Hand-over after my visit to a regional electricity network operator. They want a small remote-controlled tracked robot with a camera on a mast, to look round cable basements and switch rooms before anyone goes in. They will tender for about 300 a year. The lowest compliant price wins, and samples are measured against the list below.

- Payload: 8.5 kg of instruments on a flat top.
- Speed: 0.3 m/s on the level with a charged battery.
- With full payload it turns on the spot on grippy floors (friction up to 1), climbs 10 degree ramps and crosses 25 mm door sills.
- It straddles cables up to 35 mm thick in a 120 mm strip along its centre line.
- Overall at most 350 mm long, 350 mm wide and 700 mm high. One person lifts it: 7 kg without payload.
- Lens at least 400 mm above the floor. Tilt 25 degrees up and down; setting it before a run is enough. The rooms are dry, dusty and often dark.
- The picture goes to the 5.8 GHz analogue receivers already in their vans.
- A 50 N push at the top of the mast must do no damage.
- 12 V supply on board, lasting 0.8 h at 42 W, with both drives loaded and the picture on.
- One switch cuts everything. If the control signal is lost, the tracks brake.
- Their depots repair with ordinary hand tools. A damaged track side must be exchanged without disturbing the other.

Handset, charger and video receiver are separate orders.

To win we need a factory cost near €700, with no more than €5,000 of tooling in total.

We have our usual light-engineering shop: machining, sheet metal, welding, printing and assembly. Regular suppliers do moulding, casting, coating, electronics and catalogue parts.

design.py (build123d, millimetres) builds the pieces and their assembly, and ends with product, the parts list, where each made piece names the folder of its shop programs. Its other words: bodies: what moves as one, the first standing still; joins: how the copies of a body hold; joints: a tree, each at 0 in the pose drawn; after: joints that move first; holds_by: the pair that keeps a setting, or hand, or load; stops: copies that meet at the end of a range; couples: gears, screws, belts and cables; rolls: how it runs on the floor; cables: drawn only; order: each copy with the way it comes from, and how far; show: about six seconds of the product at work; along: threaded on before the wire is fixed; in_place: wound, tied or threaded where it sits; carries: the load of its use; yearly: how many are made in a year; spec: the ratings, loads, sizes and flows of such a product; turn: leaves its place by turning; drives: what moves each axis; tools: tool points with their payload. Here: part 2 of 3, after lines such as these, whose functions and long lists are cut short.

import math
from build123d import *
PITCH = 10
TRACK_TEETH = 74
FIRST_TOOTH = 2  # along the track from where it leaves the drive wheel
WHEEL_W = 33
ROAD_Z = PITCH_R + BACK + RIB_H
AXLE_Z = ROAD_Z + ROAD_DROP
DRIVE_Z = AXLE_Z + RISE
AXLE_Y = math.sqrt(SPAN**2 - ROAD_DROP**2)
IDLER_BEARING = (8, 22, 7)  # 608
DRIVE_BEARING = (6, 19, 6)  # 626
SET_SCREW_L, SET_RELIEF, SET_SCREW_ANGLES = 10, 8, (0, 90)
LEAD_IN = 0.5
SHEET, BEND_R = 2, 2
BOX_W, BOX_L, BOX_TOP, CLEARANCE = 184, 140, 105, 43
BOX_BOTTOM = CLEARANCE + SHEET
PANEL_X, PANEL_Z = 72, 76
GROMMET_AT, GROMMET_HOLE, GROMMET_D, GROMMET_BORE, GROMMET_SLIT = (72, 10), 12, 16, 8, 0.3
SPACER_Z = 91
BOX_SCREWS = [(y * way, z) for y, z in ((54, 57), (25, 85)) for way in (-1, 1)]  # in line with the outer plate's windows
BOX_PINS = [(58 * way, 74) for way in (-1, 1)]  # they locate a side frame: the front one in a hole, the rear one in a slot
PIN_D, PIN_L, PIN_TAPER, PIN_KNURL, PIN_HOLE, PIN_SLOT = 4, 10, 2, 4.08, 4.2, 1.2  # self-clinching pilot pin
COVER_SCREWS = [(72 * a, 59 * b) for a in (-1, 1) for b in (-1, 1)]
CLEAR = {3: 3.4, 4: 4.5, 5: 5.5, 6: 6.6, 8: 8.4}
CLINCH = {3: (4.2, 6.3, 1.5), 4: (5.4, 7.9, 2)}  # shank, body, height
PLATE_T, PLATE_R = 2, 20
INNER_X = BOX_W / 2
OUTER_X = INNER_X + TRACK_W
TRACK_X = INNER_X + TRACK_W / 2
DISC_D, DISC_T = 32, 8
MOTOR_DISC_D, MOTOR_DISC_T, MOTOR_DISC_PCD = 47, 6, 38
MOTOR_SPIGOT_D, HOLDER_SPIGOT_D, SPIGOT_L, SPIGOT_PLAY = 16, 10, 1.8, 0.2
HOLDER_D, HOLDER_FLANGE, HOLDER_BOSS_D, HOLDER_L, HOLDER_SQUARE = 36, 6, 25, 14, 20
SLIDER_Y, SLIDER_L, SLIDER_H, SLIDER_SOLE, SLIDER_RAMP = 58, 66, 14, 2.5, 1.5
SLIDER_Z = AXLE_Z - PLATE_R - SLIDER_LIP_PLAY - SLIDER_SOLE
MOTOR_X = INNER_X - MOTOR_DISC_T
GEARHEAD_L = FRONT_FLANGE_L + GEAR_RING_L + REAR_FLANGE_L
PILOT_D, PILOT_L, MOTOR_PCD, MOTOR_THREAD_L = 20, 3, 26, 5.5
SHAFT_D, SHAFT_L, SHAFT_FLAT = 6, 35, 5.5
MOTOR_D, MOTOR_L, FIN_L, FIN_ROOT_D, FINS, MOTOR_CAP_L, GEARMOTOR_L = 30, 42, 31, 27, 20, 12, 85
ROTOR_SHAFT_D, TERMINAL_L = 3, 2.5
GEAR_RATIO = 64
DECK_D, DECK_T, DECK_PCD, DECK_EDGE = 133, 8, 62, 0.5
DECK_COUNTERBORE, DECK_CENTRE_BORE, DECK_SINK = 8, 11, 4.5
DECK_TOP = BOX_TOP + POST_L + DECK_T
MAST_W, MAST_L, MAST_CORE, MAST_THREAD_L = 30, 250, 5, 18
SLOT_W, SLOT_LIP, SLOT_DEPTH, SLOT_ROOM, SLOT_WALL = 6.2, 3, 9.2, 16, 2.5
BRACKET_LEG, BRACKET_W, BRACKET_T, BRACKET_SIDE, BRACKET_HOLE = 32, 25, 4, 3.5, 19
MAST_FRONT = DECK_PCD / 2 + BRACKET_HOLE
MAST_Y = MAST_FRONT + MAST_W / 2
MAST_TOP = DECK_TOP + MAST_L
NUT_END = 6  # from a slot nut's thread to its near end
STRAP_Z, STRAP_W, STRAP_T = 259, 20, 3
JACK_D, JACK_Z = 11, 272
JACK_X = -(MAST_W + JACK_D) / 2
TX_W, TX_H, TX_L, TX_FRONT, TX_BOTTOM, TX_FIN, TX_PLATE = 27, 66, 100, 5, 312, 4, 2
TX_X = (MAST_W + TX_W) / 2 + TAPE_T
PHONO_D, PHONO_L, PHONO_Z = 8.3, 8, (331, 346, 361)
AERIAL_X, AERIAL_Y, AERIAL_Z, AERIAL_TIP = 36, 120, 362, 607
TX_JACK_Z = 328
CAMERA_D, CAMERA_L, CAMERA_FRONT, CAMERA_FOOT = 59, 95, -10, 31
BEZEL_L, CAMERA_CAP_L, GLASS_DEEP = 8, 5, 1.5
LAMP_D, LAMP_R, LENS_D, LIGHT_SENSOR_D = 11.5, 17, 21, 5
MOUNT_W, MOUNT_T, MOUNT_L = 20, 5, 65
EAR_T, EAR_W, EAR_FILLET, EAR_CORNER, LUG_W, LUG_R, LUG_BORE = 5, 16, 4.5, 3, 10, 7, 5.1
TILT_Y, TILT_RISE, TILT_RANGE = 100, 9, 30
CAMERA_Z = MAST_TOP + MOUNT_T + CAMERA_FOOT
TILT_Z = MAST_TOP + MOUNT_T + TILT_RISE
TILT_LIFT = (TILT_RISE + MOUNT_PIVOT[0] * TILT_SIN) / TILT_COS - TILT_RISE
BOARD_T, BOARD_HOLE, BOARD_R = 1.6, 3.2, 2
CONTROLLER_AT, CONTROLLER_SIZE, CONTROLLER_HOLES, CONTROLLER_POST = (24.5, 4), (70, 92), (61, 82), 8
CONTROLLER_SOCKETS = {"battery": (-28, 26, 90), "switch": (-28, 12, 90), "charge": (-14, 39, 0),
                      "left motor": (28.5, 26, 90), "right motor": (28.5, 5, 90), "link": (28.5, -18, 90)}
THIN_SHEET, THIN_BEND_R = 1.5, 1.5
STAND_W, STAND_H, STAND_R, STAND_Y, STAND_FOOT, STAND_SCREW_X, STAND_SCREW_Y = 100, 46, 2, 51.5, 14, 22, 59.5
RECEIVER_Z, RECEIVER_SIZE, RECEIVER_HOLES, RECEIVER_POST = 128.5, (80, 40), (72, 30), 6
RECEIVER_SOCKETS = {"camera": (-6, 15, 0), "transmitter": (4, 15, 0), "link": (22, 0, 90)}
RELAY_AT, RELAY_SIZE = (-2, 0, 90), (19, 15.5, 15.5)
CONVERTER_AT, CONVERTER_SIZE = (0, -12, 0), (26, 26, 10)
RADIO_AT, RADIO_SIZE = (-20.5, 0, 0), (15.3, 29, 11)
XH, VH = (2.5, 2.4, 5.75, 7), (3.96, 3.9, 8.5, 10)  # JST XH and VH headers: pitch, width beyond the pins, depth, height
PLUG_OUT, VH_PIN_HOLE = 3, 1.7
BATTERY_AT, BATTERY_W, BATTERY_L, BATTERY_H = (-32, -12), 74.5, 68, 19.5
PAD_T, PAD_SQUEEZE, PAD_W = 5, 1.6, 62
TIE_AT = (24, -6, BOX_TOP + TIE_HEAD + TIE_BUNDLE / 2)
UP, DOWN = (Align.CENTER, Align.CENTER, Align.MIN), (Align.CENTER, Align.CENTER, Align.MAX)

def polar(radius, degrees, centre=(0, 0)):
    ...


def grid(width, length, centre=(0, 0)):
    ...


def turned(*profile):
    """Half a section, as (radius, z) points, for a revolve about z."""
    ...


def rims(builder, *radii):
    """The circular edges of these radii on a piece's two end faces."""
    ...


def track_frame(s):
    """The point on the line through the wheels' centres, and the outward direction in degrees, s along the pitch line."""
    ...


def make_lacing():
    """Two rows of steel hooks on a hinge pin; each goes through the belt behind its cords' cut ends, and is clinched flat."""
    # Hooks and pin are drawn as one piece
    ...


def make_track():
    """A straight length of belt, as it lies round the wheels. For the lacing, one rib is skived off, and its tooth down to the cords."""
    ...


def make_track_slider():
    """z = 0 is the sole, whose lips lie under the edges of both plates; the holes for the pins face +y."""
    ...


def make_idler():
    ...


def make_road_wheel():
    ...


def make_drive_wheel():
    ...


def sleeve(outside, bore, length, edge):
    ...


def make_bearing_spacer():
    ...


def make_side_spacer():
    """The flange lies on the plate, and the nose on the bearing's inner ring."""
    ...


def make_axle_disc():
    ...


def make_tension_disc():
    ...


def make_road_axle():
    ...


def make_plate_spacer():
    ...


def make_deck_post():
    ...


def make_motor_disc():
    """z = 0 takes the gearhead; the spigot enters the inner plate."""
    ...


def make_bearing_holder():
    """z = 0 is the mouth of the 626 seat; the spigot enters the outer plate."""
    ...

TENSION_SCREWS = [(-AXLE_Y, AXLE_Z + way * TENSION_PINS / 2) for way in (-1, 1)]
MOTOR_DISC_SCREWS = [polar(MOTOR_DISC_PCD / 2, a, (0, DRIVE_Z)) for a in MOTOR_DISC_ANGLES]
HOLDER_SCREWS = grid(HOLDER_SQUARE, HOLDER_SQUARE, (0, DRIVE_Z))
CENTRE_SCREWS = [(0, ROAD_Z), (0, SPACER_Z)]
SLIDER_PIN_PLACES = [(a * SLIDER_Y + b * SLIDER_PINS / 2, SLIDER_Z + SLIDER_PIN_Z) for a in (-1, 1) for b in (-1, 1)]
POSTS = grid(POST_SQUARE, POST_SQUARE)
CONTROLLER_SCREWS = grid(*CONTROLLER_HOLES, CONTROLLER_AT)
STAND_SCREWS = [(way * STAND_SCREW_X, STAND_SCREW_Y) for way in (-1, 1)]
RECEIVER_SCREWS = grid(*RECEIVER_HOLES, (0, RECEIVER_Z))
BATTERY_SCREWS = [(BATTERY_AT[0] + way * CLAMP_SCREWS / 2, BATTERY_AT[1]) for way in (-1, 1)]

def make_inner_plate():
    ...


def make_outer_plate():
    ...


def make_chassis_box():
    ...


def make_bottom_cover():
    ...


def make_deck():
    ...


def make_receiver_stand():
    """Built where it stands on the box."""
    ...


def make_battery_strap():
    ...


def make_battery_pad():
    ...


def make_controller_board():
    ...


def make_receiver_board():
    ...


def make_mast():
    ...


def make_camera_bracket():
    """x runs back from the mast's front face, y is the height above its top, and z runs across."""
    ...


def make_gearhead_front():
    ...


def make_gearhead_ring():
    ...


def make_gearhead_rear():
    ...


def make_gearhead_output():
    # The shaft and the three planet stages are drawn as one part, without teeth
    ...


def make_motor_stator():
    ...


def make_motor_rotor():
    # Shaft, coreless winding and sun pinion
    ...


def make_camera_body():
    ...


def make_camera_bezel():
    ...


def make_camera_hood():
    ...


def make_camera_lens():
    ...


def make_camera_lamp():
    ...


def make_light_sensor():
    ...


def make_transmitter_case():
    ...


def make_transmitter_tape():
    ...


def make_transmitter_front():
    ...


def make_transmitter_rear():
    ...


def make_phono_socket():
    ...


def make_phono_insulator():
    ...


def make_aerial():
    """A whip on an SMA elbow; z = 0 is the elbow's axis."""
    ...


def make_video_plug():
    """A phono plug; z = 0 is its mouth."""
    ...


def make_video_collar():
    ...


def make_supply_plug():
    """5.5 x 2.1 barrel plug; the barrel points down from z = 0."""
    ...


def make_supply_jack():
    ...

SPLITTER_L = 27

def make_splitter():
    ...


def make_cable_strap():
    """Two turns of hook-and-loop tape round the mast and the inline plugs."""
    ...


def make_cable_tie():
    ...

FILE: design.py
def make_corner_bracket():
    """The corner lies along y; the legs run along +x and +z."""
    leg, t = BRACKET_LEG, BRACKET_T
    with BuildPart() as bracket:
        with BuildSketch(Plane.XZ):
            Polygon((0, 0), (leg, 0), (leg, t + 1), (t + 1, leg), (0, leg), align=None)
        extrude(amount=BRACKET_W / 2, both=True)
        with Locations((t, 0, t)):
            Box(leg, BRACKET_W - 2 * BRACKET_SIDE, leg, align=(Align.MIN, Align.CENTER, Align.MIN), mode=Mode.SUBTRACT)
        with Locations(Plane((BRACKET_HOLE, 0, t)), Plane((t, 0, BRACKET_HOLE), z_dir=(1, 0, 0))):
            Hole(CLEAR[6] / 2, t)
    return bracket.part


def make_slot_nut():
    """Slot 6, M6; its shoulders lie on z = 0, and the slot runs along x."""
    half = [(2.95, 0.9), (2.95, 0), (5.3, 0), (5.3, -3.2), (3.5, -5)]
    with BuildPart() as nut:
        with BuildSketch(Plane.YZ.offset(-NUT_END)):
            Polygon(*[(-y, z) for y, z in half], *reversed(half), align=None)
        extrude(amount=17)
        with Locations((8, 0, -4.7)):
            Sphere(1.5)  # the sprung ball
        with Locations((8, 0, 0.9)):
            Hole(2.4, 1)  # the spring's cup
        Hole(6 / 2)
    return nut.part


def grommet(hole, bore, outside, inside):
    """The panel's outer face is z = 0."""
    with BuildPart() as ring:
        Cylinder(outside / 2, 2, align=UP)
        fillet(ring.edges().group_by(Axis.Z)[-1], 1.8)
        Cylinder(hole / 2, SHEET, align=DOWN)
        with Locations((0, 0, -SHEET)):
            Cone(hole / 2, inside / 2, 2, align=DOWN)
        Hole(bore / 2)
        fillet(rims(ring, bore / 2), 0.6)
    return ring.part


def make_grommet():
    """Slit on one side, so that it comes off the wires."""
    with BuildPart() as slit:
        add(grommet(GROMMET_HOLE, GROMMET_BORE, GROMMET_D, GROMMET_HOLE + 2))
        Box(GROMMET_D, GROMMET_SLIT, GROMMET_D, align=(Align.MIN, Align.CENTER, Align.CENTER), mode=Mode.SUBTRACT)
    return slit.part


CHARGE_PINS, CHARGE_DEPTH = 7.6, 14


def make_charge_socket():
    """GX16, fitted from the front; the panel's outer face is z = 0."""
    with BuildPart() as shell:
        revolve(turned((6, -9), (8, -9), (8, 0), (9.6, 0), (9.6, 1.5), (9, 2), (8, 2), (8, 6.6), (7.6, 7), (6.6, 7),
                       (6.6, -2), (6, -2), (6, -3), (6.6, -3), (6.6, -8), (6, -8)), Axis.Z)
        with Locations((0, 6.6, 0)):
            Box(2.2, 1.2, 8, align=UP, mode=Mode.SUBTRACT)  # the slot for the plug's key
    return shell.part


def make_charge_insert():
    with BuildPart() as insert:
        revolve(turned((0, -9), (6, -9), (6, -8), (6.6, -8), (6.6, -3), (6, -3), (6, -2), (0, -2)), Axis.Z)
        with GridLocations(CHARGE_PINS, 0, 2, 1):
            add(make_charge_pin(), mode=Mode.SUBTRACT)
    return insert.part


def make_charge_pin():
    with BuildPart() as pin:
        with Locations((0, 0, -CHARGE_DEPTH)):
            Cylinder(1, CHARGE_DEPTH + 4, align=UP)
        fillet(pin.edges().group_by(Axis.Z)[-1], 0.8)
        with Locations((0, 0, -5.5)):
            Cylinder(1.4, 2)  # the collar that holds it in the insert
    return pin.part


def hexagon(flats, bore, height):
    with BuildPart() as part:
        with BuildSketch():
            RegularPolygon(flats / 2, 6, major_radius=False)
            Circle(bore / 2, mode=Mode.SUBTRACT)
        extrude(amount=height)
    return part.part


SWITCH_TABS, SWITCH_DEPTH, SWITCH_TRAVEL = 9.5, 37, 2.5


def make_main_switch():
    with BuildPart() as body:
        revolve(turned((0, -30), (8.5, -30), (8.5, -16), (9.5, -16), (9.5, 0), (11, 0), (11, 1.2), (10.2, 2), (7.35, 2), (7.35, -0.5 - SWITCH_TRAVEL), (0, -0.5 - SWITCH_TRAVEL)), Axis.Z)
        with Locations(*[(way * SWITCH_TABS / 2, 0, -SWITCH_DEPTH) for way in (-1, 1)]):
            Box(0.5, 2.8, 7, align=UP)
    return body.part


def make_switch_button():
    with BuildPart() as button:
        with Locations((0, 0, -0.5)):
            Cylinder(7.25, 5, align=UP)
        fillet(button.edges().group_by(Axis.Z)[-1], 0.8)
    return button.part


def make_battery():
    """Four 18650 cells side by side, in a shrunk sleeve."""
    with BuildPart() as pack:
        with BuildSketch(Plane.XZ):
            with Locations((0, BATTERY_H / 2)):
                with GridLocations((BATTERY_W - BATTERY_H) / 3, 0, 4, 1):
                    Circle(BATTERY_H / 2)
                Rectangle(BATTERY_W - BATTERY_H, BATTERY_H - 3)
        extrude(amount=BATTERY_L / 2, both=True)
        chamfer(pack.faces().filter_by(Axis.Y).edges(), 1)
    return pack.part


def header(series, pins):
    # Sockets and plugs are drawn without their contacts
    pitch, ends, depth, height = series
    with BuildPart() as socket:
        Box((pins - 1) * pitch + ends + 2.5, depth, height, align=UP)
        with Locations((0, 0, 2)):
            Box((pins - 1) * pitch + ends + 0.9, depth - 1.6, height, align=UP, mode=Mode.SUBTRACT)
            with Locations((0, -depth / 2, 0)):
                Box(1.5, 2, height, align=UP, mode=Mode.SUBTRACT)  # the keyway
    return socket.part


def housing(series, pins):
    pitch, ends, depth, height = series
    with BuildPart() as plug:
        with Locations((0, 0, 2)):
            Box((pins - 1) * pitch + ends + 0.9, depth - 1.6, height + PLUG_OUT - 2, align=UP)
            with Locations((0, 1 - depth / 2, 0)):
                Box(1.3, 2, height - 2, align=UP)  # the key
    return plug.part


def make_power_converter():
    with BuildPart() as converter:
        Box(*CONVERTER_SIZE, align=UP)
    return converter.part


def make_relay():
    with BuildPart() as relay:
        Box(*RELAY_SIZE, align=UP)
        fillet(relay.edges().filter_by(Axis.Z), 0.6)
    return relay.part


def make_radio_module():
    width, length, height = RADIO_SIZE
    with BuildPart() as module:
        with Locations((0, 0, height)):
            Box(width, length, 1, align=DOWN)
            Box(4, 4, 1, align=UP)
        with Locations((0, length / 2 - 3, 0)):
            Box(10.2, 5.1, height - 1, align=UP)  # its 2 x 4 header
    return module.part


# ---------------------------------------------------------------- standard parts

CAP_HEAD = {3: (5.5, 2.5), 4: (7, 3), 5: (8.5, 4), 6: (10, 5), 8: (13, 6)}  # ISO 4762: head, key
LOCK_NUT = {5: (8, 4.7, 6.2), 8: (13, 6.8, 9.2)}  # ISO 7040: flats, height of the hexagon, height in all
WASHER = {4: (4.3, 9, 0.8), 5: (5.3, 10, 1), 6: (6.4, 12, 1.6)}  # ISO 7089


def screw(d, length, head, key, top, deep):
    """head: half its outline, from the shank to the top face."""
    with BuildPart() as part:
        revolve(turned((0, -length), (0.39 * d, -length), (d / 2, 0.11 * d - length), *head, (0, top)), Axis.Z)
        with BuildSketch(Plane.XY.offset(top)):
            RegularPolygon(key / 2, 6, major_radius=False)
        extrude(amount=-deep, mode=Mode.SUBTRACT)
    return part.part


def cap_screw(d, length):
    r, key = CAP_HEAD[d][0] / 2, CAP_HEAD[d][1]
    return screw(d, length, [(d / 2, 0), (r, 0), (r, 0.9 * d), (0.9 * r, d)], key, d, 0.55 * d)


def button_screw(length):
    return screw(3, length, [(1.5, 0), (2.85, 0), (2.85, 0.25), (2.6, 0.7), (2, 1.25), (1.25, 1.65)], 2, 1.65, 1)


def countersunk_screw(d, length):
    return screw(d, length, [(d / 2, -0.62 * d), (1.12 * d, 0)], 2 * d / 3, 0, 0.4 * d)


def set_screw(d, length):
    return screw(d, length, [(d / 2, 0)], d / 2, 0, d)


def lock_nut(d):
    flats, hexagon_h, height = LOCK_NUT[d]
    r, c, collar = flats / 2, d / 10, 0.47 * flats
    with BuildPart() as nut:
        add(hexagon(flats, d, hexagon_h))
        revolve(turned((0, 0), (r, 0), (1.16 * r, c), (1.16 * r, hexagon_h - c), (r, hexagon_h), (0, hexagon_h)), Axis.Z, mode=Mode.INTERSECT)
        revolve(turned((d / 2, hexagon_h), (collar, hexagon_h), (collar, height - c), (collar - c, height), (d / 2, height)), Axis.Z)
    return nut.part


def ring(bore, outside, width):
    with BuildPart() as part:
        Cylinder(outside / 2, width, align=UP)
        Hole(bore / 2)
    return part.part


def clinch_nut(d):
    shank, body, height = CLINCH[d]
    with BuildPart() as nut:
        Cylinder(body / 2, height, align=UP)
        Cylinder(shank / 2, 0.9, align=DOWN)
        Hole(d / 2)
    return nut.part


def make_pilot_pin():
    """Its head is pressed in flush with the sheet's far face, z = 0."""
    # The knurled head, and the groove under it that the sheet flows into, are drawn as a tight shank
    r = PIN_D / 2
    with BuildPart() as pin:
        revolve(turned((0, 0), (r, 0), (r, PIN_L - PIN_TAPER), (r - LEAD_IN, PIN_L), (0, PIN_L)), Axis.Z)
        Cylinder(PIN_KNURL / 2, SHEET, align=UP)
    return pin.part


def inner_ring(bore, outside, width):
    return ring(bore, bore + 0.32 * (outside - bore), width)


def outer_ring(bore, outside, width):
    """With its balls and seals."""
    return sleeve(outside, bore + 0.32 * (outside - bore) + 0.2, width, 0.3)


# ---------------------------------------------------------------- places

X, Y, Z = Vector(1, 0, 0), Vector(0, 1, 0), Vector(0, 0, 1)
SIDES = (1, -1)  # copies are numbered right side first


def at(origin, z_dir=Z, x_dir=None):
    return Location(Plane(origin, x_dir=x_dir, z_dir=z_dir))


def outward(side, x, y, z, spin=0):
    """x from the middle on that side, with the piece's z pointing out and its x at spin degrees from +y."""
    return at((side * x, y, z), X * side, (0, *polar(1, spin)))


def inward(side, x, y, z):
    return at((side * x, y, z), X * -side, Y)


def across(side, near, thickness, y=0, z=0):
    """A flat piece that is the same way round on both sides; near is its face toward the middle."""
    return at((near if side > 0 else -near - thickness, y, z), X, Y)


def mesh_angle(side, y, z):
    """Where the wheel at y, z has a tooth gap under one of the track's teeth, in degrees from +y. The right track is the left one turned round."""
    angle = next(normal for point, normal in (track_frame(FIRST_TOOTH + k * PITCH) for k in range(TRACK_TEETH)) if point == (-side * y, z))
    return angle if side < 0 else 180 - angle


TRACK_PLACES = [at((side * TRACK_X, 0, 0), X * -side, Y * -side) for side in SIDES]
WHEEL_X = TRACK_X - WHEEL_W / 2
DRIVE_SPIN = {side: mesh_angle(side, 0, DRIVE_Z) for side in SIDES}
FREE_WHEELS = [(side, *centre) for side in SIDES for centre in ((-AXLE_Y, AXLE_Z), (AXLE_Y, AXLE_Z), (0, ROAD_Z))]  # front, rear and middle
AXLES = [(side, y) for side, y, z in FREE_WHEELS if y]
BEARING_PLACES = [outward(side, x, y, z) for side, y, z in FREE_WHEELS for x in (WHEEL_X, WHEEL_X + WHEEL_W - IDLER_BEARING[2])]
PILLAR_X = INNER_X + PLATE_T - SPIGOT_L
PILLAR_SEATS = [*[inward(side, INNER_X, *p) for side in SIDES for p in CENTRE_SCREWS], *[outward(side, OUTER_X, *p) for side in SIDES for p in CENTRE_SCREWS]]
MOTORS = [outward(side, MOTOR_X, 0, DRIVE_Z, 90 - 90 * side) for side in SIDES]
DRIVE_WHEELS = [outward(side, WHEEL_X, 0, DRIVE_Z, DRIVE_SPIN[side]) for side in SIDES]
SET_SCREWS = [wheel * at((*polar(seat + SET_SCREW_L, angle), WHEEL_W / 2), (*polar(1, angle), 0))
              for wheel in DRIVE_WHEELS for angle, seat in zip(SET_SCREW_ANGLES, (SHAFT_FLAT - SHAFT_D / 2, SHAFT_D / 2))]
HOLDER_X = OUTER_X - PLATE_T - HOLDER_L
DISC_X = (INNER_X - DISC_T, OUTER_X)
CHARGE = at((PANEL_X, -BOX_L / 2, PANEL_Z), -Y, X)
SWITCH = at((-PANEL_X, BOX_L / 2, PANEL_Z), Y, X)
CONTROLLER = at((*CONTROLLER_AT, BOX_TOP - CONTROLLER_POST), -Z, X)
RECEIVER = at((0, STAND_Y + THIN_SHEET - RECEIVER_POST, RECEIVER_Z), -Y, X)
CAMERA = at((0, CAMERA_FRONT, CAMERA_Z), -Y, X)
TRANSMITTER = at((TX_X, TX_FRONT, TX_BOTTOM), -Y, X)
PHONOS = [at((TX_X, TX_FRONT, z), -Y, X) for z in PHONO_Z]
BRACKETS = [at((0, MAST_FRONT, DECK_TOP), Z, -Y), at((MAST_W / 2, MAST_Y, TX_BOTTOM), -Z, X), at((MAST_W / 2, MAST_Y, TX_BOTTOM + TX_H), Z, X)]
BRACKET_SEATS = [*[bracket * at((BRACKET_T, 0, BRACKET_HOLE), X, Y) for bracket in BRACKETS], BRACKETS[0] * Pos(BRACKET_HOLE, 0, BRACKET_T)]  # three on the mast, one on the deck
SLOT_NUTS = [*[bracket * at((-SLOT_LIP, 0, BRACKET_HOLE), X, -Z) for bracket in BRACKETS], at((0, MAST_FRONT + SLOT_LIP, DECK_TOP + BRACKET_HOLE + 2 * NUT_END), -Y, Z)]  # the last is a spare
SPLITTER = at((-3, 41, 338), (-0.28, -0.1, -0.95))
TX_PLUG = at((TX_X, TX_FRONT + TX_L, TX_JACK_Z), Y, X)


def on_board(place, x, y, turn):
    return place * Pos(x, y, BOARD_T) * Rot(0, 0, turn)


POWER_SOCKETS = [on_board(CONTROLLER, *CONTROLLER_SOCKETS[name]) for name in ("battery", "switch")]
LEAD_SOCKETS = [*[on_board(CONTROLLER, *CONTROLLER_SOCKETS[name]) for name in ("charge", "right motor", "left motor")],
                *[on_board(RECEIVER, *RECEIVER_SOCKETS[name]) for name in ("camera", "transmitter")]]
LINK_SOCKETS = [on_board(CONTROLLER, *CONTROLLER_SOCKETS["link"]), on_board(RECEIVER, *RECEIVER_SOCKETS["link"])]


def copies(shape, places):
    return [place * shape for place in places]


if __name__ == "__main__":
    m3x8, m4x10, m3x6, m3x10 = button_screw(8), cap_screw(4, 10), button_screw(6), button_screw(10)
    m3_nut = clinch_nut(3)
    assembly = Compound(children=[
        make_chassis_box(),  # Chassis box-1
        Pos(0, 0, CLEARANCE) * make_bottom_cover(),  # Bottom cover-1
        *copies(clinch_nut(4), [inward(s, INNER_X - SHEET, *p) for s in SIDES for p in BOX_SCREWS]),  # Clinch nut M4
        *copies(make_pilot_pin(), [outward(s, INNER_X - SHEET, *p) for s in SIDES for p in BOX_PINS]),  # Pilot pin
        *copies(m3_nut, [at((*p, BOX_BOTTOM + SHEET)) for p in COVER_SCREWS]),  # Clinch nut M3
        *copies(m3_nut, [at((*p, BOX_TOP - SHEET), -Z) for p in STAND_SCREWS]),  # Clinch nut M3
        *copies(m3_nut, [at((*p, BOX_BOTTOM + THIN_SHEET)) for p in BATTERY_SCREWS]),  # Clinch nut M3
        Pos(*GROMMET_AT, BOX_TOP) * make_grommet(),  # Grommet-1
        CHARGE * make_charge_socket(),  # Charge socket-1
        CHARGE * make_charge_insert(),  # Charge socket insert-1
        *copies(make_charge_pin(), [CHARGE * Pos(way * CHARGE_PINS / 2, 0) for way in (-1, 1)]),  # Charge socket pin
        CHARGE * Pos(0, 0, -SHEET - 3) * hexagon(19, 16, 3),  # Charge socket nut-1
        SWITCH * make_main_switch(),  # Main switch-1
        SWITCH * make_switch_button(),  # Main switch button-1
        SWITCH * Pos(0, 0, -SHEET - 3) * hexagon(22, 19, 3),  # Main switch nut-1
        # side frames
        *copies(make_inner_plate(), [across(s, INNER_X, PLATE_T) for s in SIDES]),  # Inner plate
        *copies(make_outer_plate(), [across(s, OUTER_X - PLATE_T, PLATE_T) for s in SIDES]),  # Outer plate
        *copies(make_pilot_pin(), [inward(s, OUTER_X, *p) for s in SIDES for p in SLIDER_PIN_PLACES]),  # Pilot pin
        *copies(make_plate_spacer(), [outward(s, PILLAR_X, 0, SPACER_Z) for s in SIDES]),  # Plate spacer
        *copies(make_road_axle(), [outward(s, PILLAR_X, 0, ROAD_Z) for s in SIDES]),  # Road axle
        *copies(cap_screw(4, 8), [outward(s, INNER_X + PLATE_T, *p) for s in SIDES for p in BOX_SCREWS]),  # Screw M4x8
        *copies(ring(*WASHER[4]), PILLAR_SEATS),  # Washer M4
        *copies(m4x10, [seat * Pos(0, 0, WASHER[4][2]) for seat in PILLAR_SEATS]),  # Screw M4x10
        *copies(make_tension_disc(), [across(s, x, DISC_T, -AXLE_Y, AXLE_Z) for s in SIDES for x in DISC_X]),  # Tension disc
        *copies(make_axle_disc(), [outward(s, x, AXLE_Y, AXLE_Z) for s in SIDES for x in DISC_X]),  # Axle disc
        *copies(m3x8, [place for s in SIDES for place in [*[outward(s, INNER_X + PLATE_T, *p) for p in TENSION_SCREWS], *[inward(s, OUTER_X - PLATE_T, *p) for p in TENSION_SCREWS]]]),  # Button screw M3x8
        *copies(cap_screw(3, 16), [at((s * (x + DISC_T / 2), 8 / 2 + 16 - AXLE_Y, AXLE_Z), Y) for s in SIDES for x in DISC_X]),  # Tension screw
        *copies(cap_screw(8, 70), [outward(s, OUTER_X + DISC_T, y, AXLE_Z) for s, y in AXLES]),  # Axle bolt
        *copies(lock_nut(8), [inward(s, INNER_X - DISC_T, y, AXLE_Z) for s, y in AXLES]),  # Axle nut
        # drives
        *copies(make_motor_disc(), MOTORS),  # Motor disc
        *copies(make_gearhead_front(), MOTORS),  # Gearhead front
        *copies(make_gearhead_ring(), MOTORS),  # Gearhead ring
        *copies(make_gearhead_rear(), MOTORS),  # Gearhead rear
        *copies(make_gearhead_output(), [outward(s, MOTOR_X, 0, DRIVE_Z, DRIVE_SPIN[s]) for s in SIDES]),  # Gearhead output
        *copies(make_motor_stator(), MOTORS),  # Motor stator
        *copies(make_motor_rotor(), MOTORS),  # Motor rotor
        *copies(countersunk_screw(3, 10), [motor * Pos(*polar(MOTOR_PCD / 2, 45 + 90 * k), MOTOR_DISC_T) for motor in MOTORS for k in range(4)]),  # Motor screw
        *copies(m3x10, [outward(s, INNER_X + PLATE_T, *p) for s in SIDES for p in MOTOR_DISC_SCREWS]),  # Button screw M3x10
        *copies(make_drive_wheel(), DRIVE_WHEELS),  # Drive wheel
        *copies(set_screw(4, SET_SCREW_L), SET_SCREWS),  # Set screw
        *copies(make_bearing_holder(), [outward(s, HOLDER_X, 0, DRIVE_Z) for s in SIDES]),  # Bearing holder
        *copies(outer_ring(*DRIVE_BEARING), [outward(s, HOLDER_X, 0, DRIVE_Z) for s in SIDES]),  # Drive bearing outer
        *copies(inner_ring(*DRIVE_BEARING), [outward(s, HOLDER_X, 0, DRIVE_Z) for s in SIDES]),  # Drive bearing inner
        *copies(cap_screw(3, 8), [outward(s, OUTER_X, *p) for s in SIDES for p in HOLDER_SCREWS]),  # Screw M3x8
        # running gear
        *copies(make_idler(), [outward(s, WHEEL_X, y, AXLE_Z, mesh_angle(s, y, AXLE_Z)) for s, y in AXLES]),  # Idler
        *copies(make_road_wheel(), [outward(s, WHEEL_X, 0, ROAD_Z) for s in SIDES]),  # Road wheel
        *copies(outer_ring(*IDLER_BEARING), BEARING_PLACES),  # Wheel bearing outer
        *copies(inner_ring(*IDLER_BEARING), BEARING_PLACES),  # Wheel bearing inner
        *copies(make_bearing_spacer(), [outward(s, WHEEL_X + IDLER_BEARING[2], y, z) for s, y, z in FREE_WHEELS]),  # Bearing spacer
        *copies(make_side_spacer(), [place for s, y, z in FREE_WHEELS for place in (outward(s, INNER_X + PLATE_T, y, z), inward(s, OUTER_X - PLATE_T, y, z))]),  # Side spacer
        *copies(make_track_slider(), [at((s * TRACK_X, way * SLIDER_Y, SLIDER_Z), Z, Y * -s) for s in SIDES for way in (-1, 1)]),  # Track slider
        *copies(make_track(), TRACK_PLACES),  # Track
        *copies(make_lacing(), TRACK_PLACES),  # Track lacing
        # deck and mast
        *copies(make_deck_post(), [Pos(*p, BOX_TOP) for p in POSTS]),  # Deck post
        Pos(0, 0, DECK_TOP - DECK_T) * make_deck(),  # Deck-1
        *copies(m4x10, [at((*p, BOX_TOP - SHEET), -Z) for p in POSTS]),  # Screw M4x10
        *copies(cap_screw(4, 12), [Pos(*p, DECK_TOP - DECK_SINK) for p in POSTS]),  # Screw M4x12
        Pos(0, MAST_Y, DECK_TOP) * make_mast(),  # Mast-1
        *copies(make_corner_bracket(), BRACKETS),  # Corner bracket
        *copies(make_slot_nut(), SLOT_NUTS),  # Slot nut
        *copies(ring(*WASHER[6]), BRACKET_SEATS),  # Washer M6
        *copies(cap_screw(6, 14), [seat * Pos(0, 0, WASHER[6][2]) for seat in BRACKET_SEATS]),  # Screw M6x14
        # camera
        at((0, MAST_FRONT, MAST_TOP), X, Y) * make_camera_bracket(),  # Camera bracket-1
        Pos(0, MAST_Y, MAST_TOP + MOUNT_T) * countersunk_screw(6, 20),  # Mast screw-1
        *copies(ring(*WASHER[5]), [outward(1, MOUNT_W / 2, TILT_Y, TILT_Z), outward(-1, LUG_W / 2, TILT_Y, TILT_Z)]),  # Washer M5
        outward(1, MOUNT_W / 2 + WASHER[5][2], TILT_Y, TILT_Z) * cap_screw(5, 25),  # Tilt screw-1
        outward(-1, LUG_W / 2 + WASHER[5][2], TILT_Y, TILT_Z) * lock_nut(5),  # Tilt nut-1
        CAMERA * make_camera_body(),  # Camera body-1
        CAMERA * make_camera_bezel(),  # Camera bezel-1
        CAMERA * make_camera_hood(),  # Camera hood-1
        CAMERA * Pos(0, 0, -GLASS_DEEP) * make_camera_lens(),  # Camera lens-1
        *copies(make_camera_lamp(), [CAMERA * Pos(*polar(LAMP_R, a), -GLASS_DEEP) for a in (0, 90, 180)]),  # Camera lamp
        CAMERA * Pos(0, -LAMP_R, -GLASS_DEEP) * make_light_sensor(),  # Camera light sensor-1
        # transmitter and leads
        outward(1, MAST_W / 2, MAST_Y, TX_BOTTOM + (TX_H + TX_FIN) / 2) * make_transmitter_tape(),  # Transmitter tape-1
        TRANSMITTER * make_transmitter_case(),  # Transmitter case-1
        TRANSMITTER * make_transmitter_front(),  # Transmitter front-1
        TRANSMITTER * Pos(0, 0, -TX_L) * Rot(0, 180, 0) * make_transmitter_rear(),  # Transmitter rear-1
        *copies(make_phono_socket(), PHONOS),  # Phono socket
        PHONOS[0] * make_phono_insulator(),  # Video insulator-1
        PHONOS[1] * make_phono_insulator(),  # Left audio insulator-1
        PHONOS[2] * make_phono_insulator(),  # Right audio insulator-1
        PHONOS[0] * make_video_collar(),  # Video socket nut-1
        Pos(AERIAL_X, AERIAL_Y, AERIAL_Z) * make_aerial(),  # Aerial-1
        PHONOS[0] * Pos(0, 0, PHONO_L - 5) * make_video_plug(),  # Video plug-1
        SPLITTER * make_splitter(),  # Lead splitter-1
        Pos(JACK_X, MAST_Y, JACK_Z) * make_supply_jack(),  # Supply jack-1
        *copies(make_supply_plug(), [at((JACK_X, MAST_Y, JACK_Z), -Z), TX_PLUG]),  # Supply plug
        Pos(0, MAST_Y, STRAP_Z) * make_cable_strap(),  # Cable strap-1
        at(TIE_AT, X, -Z) * make_cable_tie(),  # Cable tie-1
        # boards and battery
        *copies(ring(3, CLINCH[3][0], CONTROLLER_POST), [at((*p, BOX_TOP), -Z) for p in CONTROLLER_SCREWS]),  # Controller standoff
        CONTROLLER * make_controller_board(),  # Controller board-1
        *copies(button_screw(12), [CONTROLLER * Pos(*p, BOARD_T) for p in grid(*CONTROLLER_HOLES)]),  # Button screw M3x12
        make_receiver_stand(),  # Receiver stand-1
        *copies(ring(3, CLINCH[3][0], RECEIVER_POST), [at((x, STAND_Y + THIN_SHEET, z), -Y) for x, z in RECEIVER_SCREWS]),  # Receiver standoff
        RECEIVER * make_receiver_board(),  # Receiver board-1
        *copies(m3x6, [RECEIVER * Pos(*p, BOARD_T) for p in grid(*RECEIVER_HOLES)]),  # Button screw M3x6
        *copies(m3x6, [Pos(*p, BOX_TOP + THIN_SHEET) for p in STAND_SCREWS]),  # Button screw M3x6
        *copies(m3x6, [at((*p, CLEARANCE), -Z) for p in BATTERY_SCREWS + COVER_SCREWS]),  # Button screw M3x6
        on_board(CONTROLLER, *CONVERTER_AT) * make_power_converter(),  # Power converter-1
        on_board(RECEIVER, *RELAY_AT) * make_relay(),  # Video relay-1
        on_board(RECEIVER, *RADIO_AT) * make_radio_module(),  # Radio module-1
        *copies(header(VH, 2), POWER_SOCKETS),  # Power socket
        *copies(housing(VH, 2), POWER_SOCKETS),  # Power plug
        *copies(header(XH, 2), LEAD_SOCKETS),  # Lead socket
        *copies(housing(XH, 2), LEAD_SOCKETS),  # Lead plug
        *copies(header(XH, 8), LINK_SOCKETS),  # Link socket
        *copies(housing(XH, 8), LINK_SOCKETS),  # Link plug
        Pos(*BATTERY_AT, BOX_BOTTOM) * make_battery_pad(),  # Battery pad-1
        Pos(*BATTERY_AT, BOX_BOTTOM + PAD_T - PAD_SQUEEZE) * make_battery(),  # Battery-1
        Pos(*BATTERY_AT, BOX_BOTTOM) * make_battery_strap(),  # Battery strap-1
    ])


# ---------------------------------------------------------------- product

BLUE, BRIGHT = "#1f7fc4 anodised aluminium", "aluminium"
BAR, SHEET_ALLOY = "aluminium 6061-T6", "aluminium 5052-H32"
GEARMOTOR = "coreless DC motor 12 V 17 W 8100 rpm with planetary gearbox 64:1, 120 rpm, 1.4 A"
CAMERA_UNIT = "bullet video camera 12 V 3 W with three infrared lamps and sun hood"
TRANSMITTER_UNIT = "audio and video transmitter 5.8 GHz 12 V 4 W with whip aerial"  # off the joystick's 2.4 GHz
CHARGE_UNIT = "GX16 charging socket, front-mounted, 2 pins, 7 A"
SWITCH_UNIT = "panel push button 19 mm, latching, raised, 5 A"
POWER_UNIT, LEAD_UNIT, LINK_UNIT = "JST VH connector, 2 pins, 10 A", "JST XH connector, 2 pins, 3 A", "JST XH connector, 8 pins, 3 A"


def named(piece, *numbers):
    return [f"{piece}-{n}" for n in numbers]


def nth(piece, k, count):
    """The k-th set of so many copies, from 0."""
    return named(piece, *range(k * count + 1, (k + 1) * count + 1))


def made(name, material, finish):
    return {name: {"folder": name.lower().replace(" ", "_"), "material": material, "finish": finish}}


def unit(name, material, finish, grams, **more):
    return {"bought": name, "material": material, "finish": finish, "grams": grams, **more}


def thread(d, pitch, start, end, male=False):
    return {"male": male, "d": d, "pitch": pitch, "from": list(start), "to": list(end)}


def put(names, way, travel):
    return {"put": [names] if isinstance(names, str) else names, "from": [round(v, 4) for v in way], "travel": travel}


def into_box(name, way, y):
    """Up through the open underside, between the lips."""
    return {"put": [name], "path": [list(way * (PIN_L + 2)), [0, -y / 2, 0], [0, 0, -70]]}


def way_of(place):
    return Plane(place).z_dir


def lead(d, finish, *stations):
    """Stations are (point, direction), on the frame unless a body is named first."""
    return {"d": d, "finish": finish, "through": [[*(s[:-2] or ["frame"]), list(Vector(s[-2])), list(Vector(s[-1]).normalized())] for s in stations]}


def pin(place, series, offset=0):
    """Where a wire leaves a plug on a board."""
    return (place * Pos(offset * series[0], 0, series[3] + PLUG_OUT)).position

def motor_wire(side, pole):
    """pole -1: red, on the front terminal; 1: black, on the rear one."""
    tx, ty, tz = TIE_AT
    dy, dz = 0.95 * pole, 0.95 * side
    gx, gy = GROMMET_AT[0] + (2.5 if pole > 0 else 1) * side, GROMMET_AT[1] + (-0.2 if pole > 0 else -2.4)
    x, y = side * (MOTOR_X - GEARHEAD_L - FIN_L - 2), pole * (MOTOR_D / 2 + TERMINAL_L)
    plug = pin(LEAD_SOCKETS[1 if side > 0 else 2], XH, pole / 2)
    loop = [((24, 22 * pole, 128), (-0.7, 0, -0.7)), ((2, ty + 10 * pole, 118), (-0.2, -pole, -0.4))] if side > 0 else \
           [((-28, 23 * pole, 128), (0, -0.2 * pole, -1)), ((-12, ty + 10 * pole, 111.5), (1, -0.4 * pole, -0.1))]
    return lead(1.6, "red rubber" if pole < 0 else "black rubber", ((x, y, DRIVE_Z), (0, pole, -0.8)), *loop, ((tx, ty + dy, tz + dz), X),
                ((56, 1 + 1.4 * dy, 117 + 1.2 * dz), (1, 0.35, 0)), ((gx, gy, BOX_TOP + 1), -Z), ((gx, gy, BOX_TOP - 8), -Z),
                ((64 + side, (gy + plug.Y) / 2 - 4, 73 + 2 * side + dy), (-1, -0.8, 0)), (plug, Z))


def video_supply(k, *rest):
    """From the receiver board, under the deck and up behind the mast."""
    start = pin(LEAD_SOCKETS[3 + k], XH)
    return lead(2.5, "black rubber", (start, -Y), (start + (0, -9, 9), Z), (start + (0, 0, 18), Y), ((start.X, 68, start.Z + 18), Y), ((start.X, 86, 182), Z), *rest)


SPLIT_WAY = way_of(SPLITTER)
SPLIT_END = SPLITTER.position + SPLIT_WAY * SPLITTER_L
WIRES = ((-1, "red rubber"), (1, "black rubber"))


def track_bodies(k, side):
    wheels = {f"{side} {name}": [wheel, *nth("Wheel bearing outer", 3 * k + i, 2)]
              for i, (name, wheel) in enumerate((("front idler", f"Idler-{2 * k + 1}"), ("rear idler", f"Idler-{2 * k + 2}"), ("road wheel", f"Road wheel-{k + 1}")))}
    return {f"{side} drive": [f"{piece}-{k + 1}" for piece in ("Drive wheel", "Gearhead output", "Drive bearing inner")] + nth("Set screw", k, 2),
            f"{side} rotor": [f"Motor rotor-{k + 1}"], **wheels}


def track_joints(k, side):
    x = SIDES[k] * TRACK_X
    places = {"drive": (x, 0, DRIVE_Z), "rotor": (SIDES[k] * (MOTOR_X - GEARHEAD_L), 0, DRIVE_Z),
              "front idler": (x, -AXLE_Y, AXLE_Z), "rear idler": (x, AXLE_Y, AXLE_Z), "road wheel": (x, 0, ROAD_Z)}
    return [{"name": f"{side} {name}", "type": "hinge", "on": "frame", "moves": f"{side} {name}", "at": point, "axis": [1, 0, 0]} for name, point in places.items()]


def track_couples(k, side):
    # The idlers mesh with the track; the smooth road wheel rolls on the tips of its teeth
    return [{"follows": f"{side} rotor", "drive": f"{side} drive", "ratio": GEAR_RATIO, "between": [f"Motor rotor-{k + 1}", f"Gearhead output-{k + 1}"], "unit": True},
            *[{"follows": body, "drive": f"{side} drive", "between": [members[0], f"Drive wheel-{k + 1}"], "belt": f"Track-{k + 1}"}
              for body, members in list(track_bodies(k, side).items())[2:]]]


def wheel_steps(k, i):
    """A wheel with its bearings and the spacer between them."""
    out, n = X * SIDES[k], 3 * k + i + 1
    wheel = f"Idler-{2 * k + i + 1}" if i < 2 else f"Road wheel-{k + 1}"
    return {"group": f"wheel {n}", "steps": [{"put": [wheel]}, put([f"Wheel bearing outer-{2 * n - 1}", f"Wheel bearing inner-{2 * n - 1}"], -out, 12),
                                             put(f"Bearing spacer-{n}", out, 32), put([f"Wheel bearing outer-{2 * n}", f"Wheel bearing inner-{2 * n}"], out, 12)]}


def inner_frame_steps(k):
    out, n = X * SIDES[k], k + 1
    motor = [f"{part}-{n}" for part in ("Gearhead front", "Gearhead ring", "Gearhead rear", "Gearhead output", "Motor stator", "Motor rotor")]
    return [{"group": f"gearmotor {n}", "steps": [{"put": motor}, put(f"Motor disc-{n}", out, 45), put(nth("Motor screw", k, 4), out, 15)]},
            {"group": f"inner frame {n}", "steps": [
                {"put": [f"Inner plate-{n}"]}, put(f"@gearmotor {n}", -out, 45), put(nth("Button screw M3x10", k, 3), out, 15),
                put(f"Tension disc-{2 * k + 1}", -out, 10), put(nth("Button screw M3x8", 2 * k, 2), out, 12),
                put(f"Drive wheel-{n}", out, 40), *[put(f"Set screw-{j + 1}", way_of(SET_SCREWS[j]), 28) for j in (2 * k, 2 * k + 1)]]}]


def outer_frame_steps(k):
    out, n = X * SIDES[k], k + 1
    return [{"group": f"holder {n}", "steps": [{"put": [f"Bearing holder-{n}"]}, put([f"Drive bearing outer-{n}", f"Drive bearing inner-{n}"], -out, 10)]},
            {"group": f"outer frame {n}", "steps": [
                {"put": [f"Outer plate-{n}"]}, put(nth("Pilot pin", n, 4), out, 12),
                put(f"@holder {n}", -out, 10), put(nth("Screw M3x8", k, 4), out, 12),  # tightened once the shaft is in the bearing
                put(f"Tension disc-{2 * n}", out, 10), put(nth("Button screw M3x8", 2 * k + 1, 2), -out, 12),
                put([f"Road axle-{n}", f"Plate spacer-{n}"], -out, 10), put(nth("Washer M4", 2 + k, 2), out, 5), put(nth("Screw M4x10", 2 + k, 2), out, 15)]}]


def side_frame_steps(k):
    """Stacked flat on its two axle bolts, which stand on their heads: each loose piece drops on singly, and the nuts shut the frame before it is lifted."""
    out, n, wheels = X * SIDES[k], k + 1, range(3 * k + 1, 3 * k + 4)
    return [*[wheel_steps(k, i) for i in range(3)], *inner_frame_steps(k), *outer_frame_steps(k),
            {"group": f"side frame {n}", "steps": [
                {"put": nth("Axle bolt", k, 2)}, put(f"Axle disc-{2 * n}", -out, 75), put(f"@outer frame {n}", -out, 75),
                put([f"Side spacer-{2 * j}" for j in wheels], -out, 65), *[put(f"@wheel {j}", -out, 65) for j in wheels],
                put([f"Side spacer-{2 * j - 1}" for j in wheels], -out, 30), put(nth("Track slider", k, 2), -out, 12),
                put(f"@inner frame {n}", -out, 65),  # led by the bolts, then by the shaft in its bearing, then by the spigots
                put(nth("Washer M4", k, 2), -out, 5), put(nth("Screw M4x10", k, 2), -out, 15), put(f"Axle disc-{2 * k + 1}", -out, 25),
                put(nth("Axle nut", k, 2), -out, 20),  # to 2.5 kN, some 4 N m, the front one after tensioning: more would mark the slotted discs
                # The hooks are clinched on the belt beforehand; it is laid round the wheels and closed by the pin
                {"put": [f"Track-{n}"], "in_place": "wound"}, {"put": [f"Track lacing-{n}"], "in_place": "tied"},
                put(nth("Tension screw", k, 2), Y, 20)]},  # to 30 N in the track
            # It goes on the box's two pins, and comes off, as a unit; its screws are reached through the windows
            put(f"@side frame {n}", out, 100), put(nth("Screw M4x8", k, 4), out, 55)]


def socket_steps(kind, numbers, way):
    return [put([f"{kind} socket-{n}", f"{kind} plug-{n}"], way, 15) for n in numbers]


CAMERA_PARTS = ["Camera body-1", "Camera bezel-1", "Camera hood-1", "Camera lens-1", *nth("Camera lamp", 0, 3), "Camera light sensor-1"]
TRANSMITTER_PARTS = ["Transmitter case-1", "Transmitter front-1", "Transmitter rear-1", *nth("Phono socket", 0, 3), "Video insulator-1",
                     "Left audio insulator-1", "Right audio insulator-1", "Video socket nut-1", "Aerial-1"]
TRACKS = list(enumerate(("right", "left")))

product = {
    "name": "Tri-tracked tank robot with camera mast",
    "yearly": 300,
    "pieces": {
        **made("Chassis box", SHEET_ALLOY, BLUE), **made("Bottom cover", SHEET_ALLOY, BLUE),
        **made("Inner plate", BAR, BLUE), **made("Outer plate", BAR, BLUE),
        **made("Tension disc", BAR, BLUE), **made("Axle disc", BAR, BLUE), **made("Motor disc", BAR, BLUE),
        **made("Deck", BAR, BLUE), **made("Deck post", BAR, BLUE), **made("Receiver stand", SHEET_ALLOY, BLUE),
        **made("Drive wheel", BAR, BRIGHT), **made("Idler", BAR, BRIGHT), **made("Road wheel", "acetal (POM)", "white plastic"),
        **made("Bearing holder", BAR, BRIGHT), **made("Bearing spacer", BAR, BRIGHT), **made("Side spacer", BAR, BRIGHT),
        **made("Plate spacer", BAR, BRIGHT), **made("Road axle", "stainless steel 303", "stainless steel"),
        **made("Track slider", "acetal (POM)", "black plastic"),
        **made("Mast", "aluminium 6063-T6", BRIGHT), **made("Camera bracket", BAR, BRIGHT),
        **made("Battery strap", SHEET_ALLOY, BRIGHT), **made("Battery pad", "foam", "black foam"),
        **made("Controller board", "FR4", "green plastic"), **made("Receiver board", "FR4", "white plastic"),
        "Gearhead front": unit(GEARMOTOR, "aluminium", "aluminium", 16,
                               threads=[thread(3, 0.5, (*p, 0), (*p, -MOTOR_THREAD_L)) for p in [polar(MOTOR_PCD / 2, 45 + 90 * k) for k in range(4)]]),
        "Gearhead ring": unit(GEARMOTOR, "steel", "blackened steel", 45),
        "Gearhead rear": unit(GEARMOTOR, "aluminium", "aluminium", 6),
        "Gearhead output": unit(GEARMOTOR, "steel C45", "steel", 58),
        "Motor stator": unit(GEARMOTOR, "steel", "black paint", 130),
        "Motor rotor": unit(GEARMOTOR, "copper and steel", "steel", 22),
        "Wheel bearing outer": {"bought": "BEARING 608"}, "Wheel bearing inner": {"bought": "BEARING 608"},
        "Drive bearing outer": {"bought": "BEARING 626"}, "Drive bearing inner": {"bought": "BEARING 626"},
        "Track": unit("open-ended toothed belt T10, 42 wide, aramid cords, fabric-faced teeth, notched guide and ribbed back, cut to 740", "rubber", "black rubber", 158),
        "Track lacing": unit("wire belt lacing, 42 wide, ten hooks an end, with hinge pin", "stainless steel 304", "stainless steel", 3.2, flexible=True),
        "Pilot pin": unit("self-clinching pilot pin 4 x 10, knurled flush head, tapered end", "stainless steel 304", "stainless steel", 0.95),
        "Camera body": unit(CAMERA_UNIT, "aluminium", "#d9dadc paint", 250),
        "Camera bezel": unit(CAMERA_UNIT, "aluminium and glass", "black paint", 45),
        "Camera hood": unit(CAMERA_UNIT, "aluminium", "#e4e5e8 paint", 42),
        "Camera lens": unit(CAMERA_UNIT, "glass", "#1c1c1c plastic", 0.9),
        "Camera lamp": unit(CAMERA_UNIT, "PC", "white plastic", 1),
        "Camera light sensor": unit(CAMERA_UNIT, "PC", "#2b6d78 plastic", 0.2),
        "Transmitter case": unit(TRANSMITTER_UNIT, "aluminium", "#2c2c30 paint", 165),
        "Transmitter tape": unit("double-sided acrylic foam tape 25 x 50 x 1", "foam", "black foam", 0.9),
        "Transmitter front": unit(TRANSMITTER_UNIT, "aluminium", "#3a3a3f paint", 9),
        "Transmitter rear": unit(TRANSMITTER_UNIT, "aluminium", "#3a3a3f paint", 10),
        "Phono socket": unit(TRANSMITTER_UNIT, "brass", "nickel", 1.5),
        "Video socket nut": unit(TRANSMITTER_UNIT, "brass", "nickel", 2.5),
        "Video insulator": unit(TRANSMITTER_UNIT, "PA6", "yellow plastic", 0.2),
        "Left audio insulator": unit(TRANSMITTER_UNIT, "PA6", "white plastic", 0.2),
        "Right audio insulator": unit(TRANSMITTER_UNIT, "PA6", "red plastic", 0.2),
        "Aerial": unit(TRANSMITTER_UNIT, "TPU on brass", "black plastic", 26),
        "Video plug": unit("moulded phono plug", "PVC", "#d9a514 plastic", 6),
        "Lead splitter": unit("moulded splitter on the camera's lead", "PVC", "#d5d7d8 plastic", 3),
        "Supply jack": unit("moulded inline socket 5.5 x 2.1", "PVC", "black plastic", 5),
        "Supply plug": unit("moulded barrel plug 5.5 x 2.1", "PVC", "black plastic", 5),
        "Cable strap": unit("hook-and-loop tape 20 x 300", "fabric", "#a3122c fabric", 3, flexible=True),
        "Cable tie": unit("small nylon tie, 2.5 wide, round the motor wires", "pa66", "natural white nylon", 0.15),
        "Corner bracket": unit("die-cast corner bracket 32 x 32 x 25 for profile 30", "aluminium A380", "aluminium", 23),
        "Slot nut": unit("T-slot nut for profile, slot 6, M6, drop-in with ball, steel", "mild steel", "zinc steel", 6.1, threads=[thread(6, 1, (0, 0, 0.9), (0, 0, -5))]),
        "Grommet": unit("rubber grommet for a 12 mm hole, 12 x 8, 2 mm panel, slit on one side", "rubber", "black rubber", 0.7, flexible=True),
        "Charge socket": unit(CHARGE_UNIT, "zinc alloy, nickel plated", "nickel", 8.5, threads=[thread(16, 1, (0, 0, 0), (0, 0, -9), True)]),
        "Charge socket insert": unit(CHARGE_UNIT, "phenolic", "black plastic", 1.2),
        "Charge socket pin": unit(CHARGE_UNIT, "brass, silver plated", "nickel", 0.45),
        "Charge socket nut": unit(CHARGE_UNIT, "brass, nickel plated", "nickel", 2.6, threads=[thread(16, 1, (0, 0, 0), (0, 0, 3))]),
        "Main switch": unit(SWITCH_UNIT, "stainless steel 304", "stainless steel", 21.6, threads=[thread(19, 1, (0, 0, 0), (0, 0, -16), True)]),
        "Main switch button": unit(SWITCH_UNIT, "aluminium", "red paint", 2.2),
        "Main switch nut": unit(SWITCH_UNIT, "nickel brass", "nickel", 4.2, threads=[thread(19, 1, (0, 0, 0), (0, 0, 3))]),
        "Battery": unit("lithium-ion battery pack 4S 14.8 V 3.5 Ah with protection board and thermistor", "cells in a PVC sleeve", "blue plastic", 220),
        "Power converter": unit("step-down converter module 12 V 5 A", "FR4", "black plastic", 8),
        "Video relay": unit("relay SRD 12 V coil, 10 A", "PBT", "#27379b plastic", 10),
        "Radio module": unit("nRF24L01 radio module 3.3 V", "FR4", "black plastic", 2),
        "Power socket": unit(POWER_UNIT, "PA6", "white plastic", 0.7), "Power plug": unit(POWER_UNIT, "PA6", "white plastic", 0.7),
        "Lead socket": unit(LEAD_UNIT, "PA6", "white plastic", 0.2), "Lead plug": unit(LEAD_UNIT, "PA6", "white plastic", 0.2),
        "Link socket": unit(LINK_UNIT, "PA6", "white plastic", 0.7), "Link plug": unit(LINK_UNIT, "PA6", "white plastic", 0.7),
        **{name: {"bought": size, "finish": "stainless steel"} for name, size in {
            "Axle bolt": "ISO4762 M8x70", "Axle nut": "ISO7040 M8", "Tension screw": "ISO4762 M3x16", "Motor screw": "ISO10642 M3x10",
            "Set screw": "ISO4026 M4x10", "Mast screw": "ISO10642 M6x20", "Tilt screw": "ISO4762 M5x25", "Tilt nut": "ISO7040 M5",
            "Screw M3x8": "ISO4762 M3x8", "Screw M4x8": "ISO4762 M4x8", "Screw M4x10": "ISO4762 M4x10", "Screw M4x12": "ISO4762 M4x12",
            "Screw M6x14": "ISO4762 M6x14",
            "Button screw M3x6": "ISO7380 M3x6", "Button screw M3x8": "ISO7380 M3x8", "Button screw M3x10": "ISO7380 M3x10", "Button screw M3x12": "ISO7380 M3x12",
            "Washer M4": "ISO7089 M4", "Washer M5": "ISO7089 M5", "Washer M6": "ISO7089 M6", "Clinch nut M3": "CLINCH M3", "Clinch nut M4": "CLINCH M4",
            "Controller standoff": f"STANDOFF M3x{CONTROLLER_POST}", "Receiver standoff": f"STANDOFF M3x{RECEIVER_POST}"}.items()},
    },
    "bodies": {"frame": ["Chassis box-1"], **track_bodies(*TRACKS[0]), **track_bodies(*TRACKS[1]),
               "camera": [*CAMERA_PARTS, "Tilt screw-1", "Tilt nut-1", *nth("Washer M5", 0, 2)], "button": ["Main switch button-1"]},
    # Every screw without a lock nut goes in with medium thread lock; only the set screws, which turn, list it
    "joins": [
        *[[name, "Chassis box-1", "press"] for name in nth("Clinch nut M4", 0, 8) + nth("Clinch nut M3", 0, 6) + nth("Controller standoff", 0, 4) + nth("Pilot pin", 0, 4)],
        *[[name, f"Outer plate-{n}", "press"] for n in (1, 2) for name in nth("Pilot pin", n, 4)],
        *[[name, "Battery strap-1", "press"] for name in named("Clinch nut M3", 7, 8)],
        *[[name, "Receiver stand-1", "press"] for name in nth("Receiver standoff", 0, 4)],
        ["Grommet-1", "Chassis box-1", "snap"],
        *[[bearing, members[0], "press"] for track in TRACKS for members in list(track_bodies(*track).values())[2:] for bearing in members[1:]],
        *[[f"Drive bearing outer-{n}", f"Bearing holder-{n}", "press"] for n in (1, 2)],  # the inner ring slides on the shaft, so that the outer plate comes off
        *[[f"Track lacing-{n}", f"Track-{n}", "crimp"] for n in (1, 2)],
        *[[f"Set screw-{n}", f"Drive wheel-{(n + 1) // 2}", "glue"] for n in (1, 2, 3, 4)],  # thread lock
        # These plugs go in and out by hand, and their sprung contacts hold them
        ["Video plug-1", "Phono socket-1", "press"], ["Supply plug-1", "Supply jack-1", "press"], ["Supply plug-2", "Transmitter rear-1", "press"],
        ["Cable strap-1", "Mast-1", "tie"], ["Cable strap-1", "Supply jack-1", "tie"],
        ["Slot nut-4", "Slot nut-1", "rests"],  # its sprung ball holds it in the slot
        ["Cable tie-1", "Chassis box-1", "rests"],  # it is tied round the four motor wires
        ["Battery pad-1", "Bottom cover-1", "glue"],
        ["Transmitter tape-1", "Mast-1", "glue"], ["Transmitter tape-1", "Transmitter case-1", "glue"],  # the two brackets are slid up tight to the case
        *[[name, "Controller board-1", "solder"] for name in nth("Power socket", 0, 2) + nth("Lead socket", 0, 3) + ["Link socket-1", "Power converter-1"]],
        *[[name, "Receiver board-1", "solder"] for name in named("Lead socket", 4, 5) + ["Link socket-2", "Video relay-1", "Radio module-1"]],
    ],
    "joints": [
        *track_joints(*TRACKS[0]), *track_joints(*TRACKS[1]),
        {"name": "camera tilt", "type": "turn-slide", "on": "frame", "moves": "camera", "at": [0, TILT_Y, TILT_Z], "axis": [0, 0, 1], "about": [-1, 0, 0],
         "range": {"slide": [0, TILT_LIFT], "turn": [-TILT_RANGE, TILT_RANGE]}, "after": {"camera tilt.slide": TILT_LIFT}, "holds_by": ["Camera body-1", "Camera bracket-1"]},
        {"name": "main switch", "type": "slide", "on": "frame", "moves": "button", "at": SWITCH.position, "axis": [0, -1, 0], "range": [0, SWITCH_TRAVEL],
         "holds_by": ["Main switch button-1", "Main switch-1"]},
    ],
    "stops": [*[{"joint": "camera tilt.turn", "at": end, "between": ["Camera body-1", "Camera bracket-1"]} for end in (-TILT_RANGE, TILT_RANGE)],
              *[{"joint": "camera tilt.slide", "at": end, "between": [name, "Camera bracket-1"]} for end, name in ((0, "Camera body-1"), (TILT_LIFT, "Tilt screw-1"))]],
    "couples": [*track_couples(*TRACKS[0]), *track_couples(*TRACKS[1])],
    # 13.4 mN m/A through 64:1 at 66 %: 0.75 N m at the rated 1.4 A, and 1.1 N m at the bridge's mean limit of 2 A; that is 28 and 41 N on a track.
    "drives": [{"joint": f"{side} drive", "by": [f"Motor stator-{k + 1}", f"Motor rotor-{k + 1}"], "rated": 0.75, "peak": 1.1, "speed": 720, "brake": False} for k, side in TRACKS],
    "rolls": {"along": [0, -1, 0], "wheels": [[f"{side} road wheel", f"Road wheel-{k + 1}"] for k, side in TRACKS], "driven_by": "right road wheel"},
    "tools": [{"on": "Deck-1", "at": [0, 0, DECK_TOP], "payload_kg": 8.5}],
    "carries": [{"on": ["Deck-1"], "newtons": 85}],
    # Pack, 16.8 to 12.6 V, 5 A at most: Battery -> controller J1 -> 5 A fuse -> J2 -> Main switch, which cuts drives and video -> J2 -> Power converter, 12 V -> all below
    #   charging, 16.8 V 1 A: Charge socket -> J3 -> diode -> fuse -> Battery
    #   right and left motor, 1.4 A each, limited to 2 A: bridges U3 and U4 -> chokes L1 and L2 -> J4 and J5 -> red and black wires through the grommet
    #   each bridge reports its current to U1, whose firmware must hold a motor to 1.4 A after 3 s above it, and stop a stalled one
    # Video, 12 V, 0.7 A: Power converter -> 1.1 A resettable fuse F2 -> J6 -> eight-core link through the grommet -> receiver J1
    #   camera 0.25 A and transmitter 0.35 A: relay K1 -> receiver J2 and J3 -> black leads up the mast
    # 5 V, 30 mA: regulator U2 on the controller -> microcontroller U1
    # 3.3 V, 15 mA: regulator U1 on the receiver board -> Radio module, which hears the joystick; on loss of signal the firmware must brake both bridges
    # Video: camera -> pale lead -> splitter, which is moulded on the lead and hangs by it -> Video plug -> transmitter -> Aerial
    # There are no brakes or encoders. The plugs pass the top's hole endwise, before the grommet is pushed home; the order has no step for leads
    "cables": [
        *[motor_wire(side, pole) for side in SIDES for pole in (-1, 1)],
        lead(3, "black rubber", (pin(LINK_SOCKETS[1], XH), -Y), ((36, 22, 121), (1, -0.1, -0.4)), ((60, 17, 118), (1, -0.3, 0)),
             ((GROMMET_AT[0], GROMMET_AT[1] + 2.2, BOX_TOP + 1), -Z), ((GROMMET_AT[0], GROMMET_AT[1] + 2.2, 85), -Z), ((62.5, 17, 74), (-1, 0.5, 0)), (pin(LINK_SOCKETS[0], XH), Z)),
        # the battery's lead lies in a loop, so that the cover can be laid aside before it is unplugged
        *[lead(2, colour, ((BATTERY_AT[0] + 18 + 1.1 * pole, BATTERY_AT[1] - BATTERY_L / 2, 58), -Y), ((0, -59 + 1.1 * pole, 57), X),
               ((45, -50 + 1.1 * pole, 53), (1, 0.3, 0)), ((60 - 1.1 * pole, -33, 53), Y), ((42, -18 - 1.1 * pole, 54), -X),
               ((15, -22 - 1.5 * pole, 70), (-1, 0, 0.4)), (pin(POWER_SOCKETS[0], VH, pole / 2), Z)) for pole, colour in WIRES],
        *[lead(2, "red rubber", ((SWITCH * Pos(pole * SWITCH_TABS / 2, 0, -SWITCH_DEPTH)).position, -Y), ((-45, -8 + 2 * pole, 74), X),
               ((-14, -8 + 2 * pole, 73), X), (pin(POWER_SOCKETS[1], VH, -pole / 2), Z)) for pole in (-1, 1)],
        *[lead(1.6, colour, ((CHARGE * Pos(pole * CHARGE_PINS / 2, 0, -CHARGE_DEPTH)).position, Y), ((55, -43 + 2 * pole, 72), -X),
               ((22, -38 + 2 * pole, 73), (-1, 0.2, 0)), (pin(LEAD_SOCKETS[0], XH, pole / 2), Z)) for pole, colour in WIRES],
        video_supply(0, ((-13, 84, 212), (-0.4, -0.2, 1)), ((-20, 72, 231), (-0.1, -0.7, 0.8)), ((JACK_X, MAST_Y, JACK_Z - 28), Z)),
        video_supply(1, ((-15, 86, 222), (-0.3, -0.1, 1)), ((-16.6, 73, STRAP_Z - 3), Z), ((-16.6, 73, STRAP_Z + STRAP_W + 3), Z), ((-18.5, 73, 332), Z),
                     ((-17.5, 85, 344), (0.15, 1, 0)), ((8, 135, 332), (0.1, 1, -0.2)), ((18, 145, 329), X), ((TX_PLUG * Pos(0, 0, 28)).position, -Y)),
        lead(3.5, "#d5d7d8 rubber", ("camera", (0, CAMERA_FRONT + CAMERA_L, CAMERA_Z + 10), Y), ((-4, 128, 445), (-0.1, 0, -1)), ((-11, 104, 419), (-0.4, -1, -0.1)), ((-23, 80, 417), (-0.4, -1, 0)),
             ((-37, 48, 416), (-0.7, -0.8, 0)), ((-47, 33, 427), (0, -0.4, 1)), ((-32, 25, 438), (1, 0, 0)), ((-11, 29, 428), (0.8, 0.3, -0.6)),
             ((0, 41, 400), (0.1, 0.1, -1)), ((0, 44, 365), (-0.05, 0, -1)), (SPLITTER.position, SPLIT_WAY), (SPLITTER.position + SPLIT_WAY * 18, SPLIT_WAY)),
        lead(2.8, "#d5d7d8 rubber", (SPLIT_END + (1, -1, 0), SPLIT_WAY), ((-11, 24, 303), (0.2, -1, 0)), ((6, -22, 309), (0.4, -1, 0.25)),
             ((18, -43, 319), (0.6, -0.3, 0.7)), ((PHONOS[0] * Pos(0, 0, PHONO_L + 25)).position, Y)),
        lead(2.5, "#d5d7d8 rubber", (SPLIT_END + (-1, 1, 0), SPLIT_WAY), ((-23, 37, 306), (-1, 0, 0.2)), ((-39, 39, 321), (-0.3, 0.3, 0.9)),
             ((-35, 52, 331), (0.6, 0.8, 0)), ((-23, 63, 320), (0.4, 0.25, -0.9)), ((JACK_X, MAST_Y, JACK_Z + 34), -Z)),
    ],
    "order": [
        {"put": ["Chassis box-1"]},
        *[into_box(f"Clinch nut M4-{4 * k + i + 1}", X * -side, p[0]) for k, side in enumerate(SIDES) for i, p in enumerate(BOX_SCREWS)],
        *[into_box(f"Clinch nut M3-{i + 1}", Z if i < 4 else -Z, p[1]) for i, p in enumerate(COVER_SCREWS + STAND_SCREWS)],
        *[into_box(f"Pilot pin-{2 * k + i + 1}", X * -side, p[0]) for k, side in enumerate(SIDES) for i, p in enumerate(BOX_PINS)],
        put(nth("Controller standoff", 0, 4), Z, 12),
        put("Grommet-1", Z, 8),
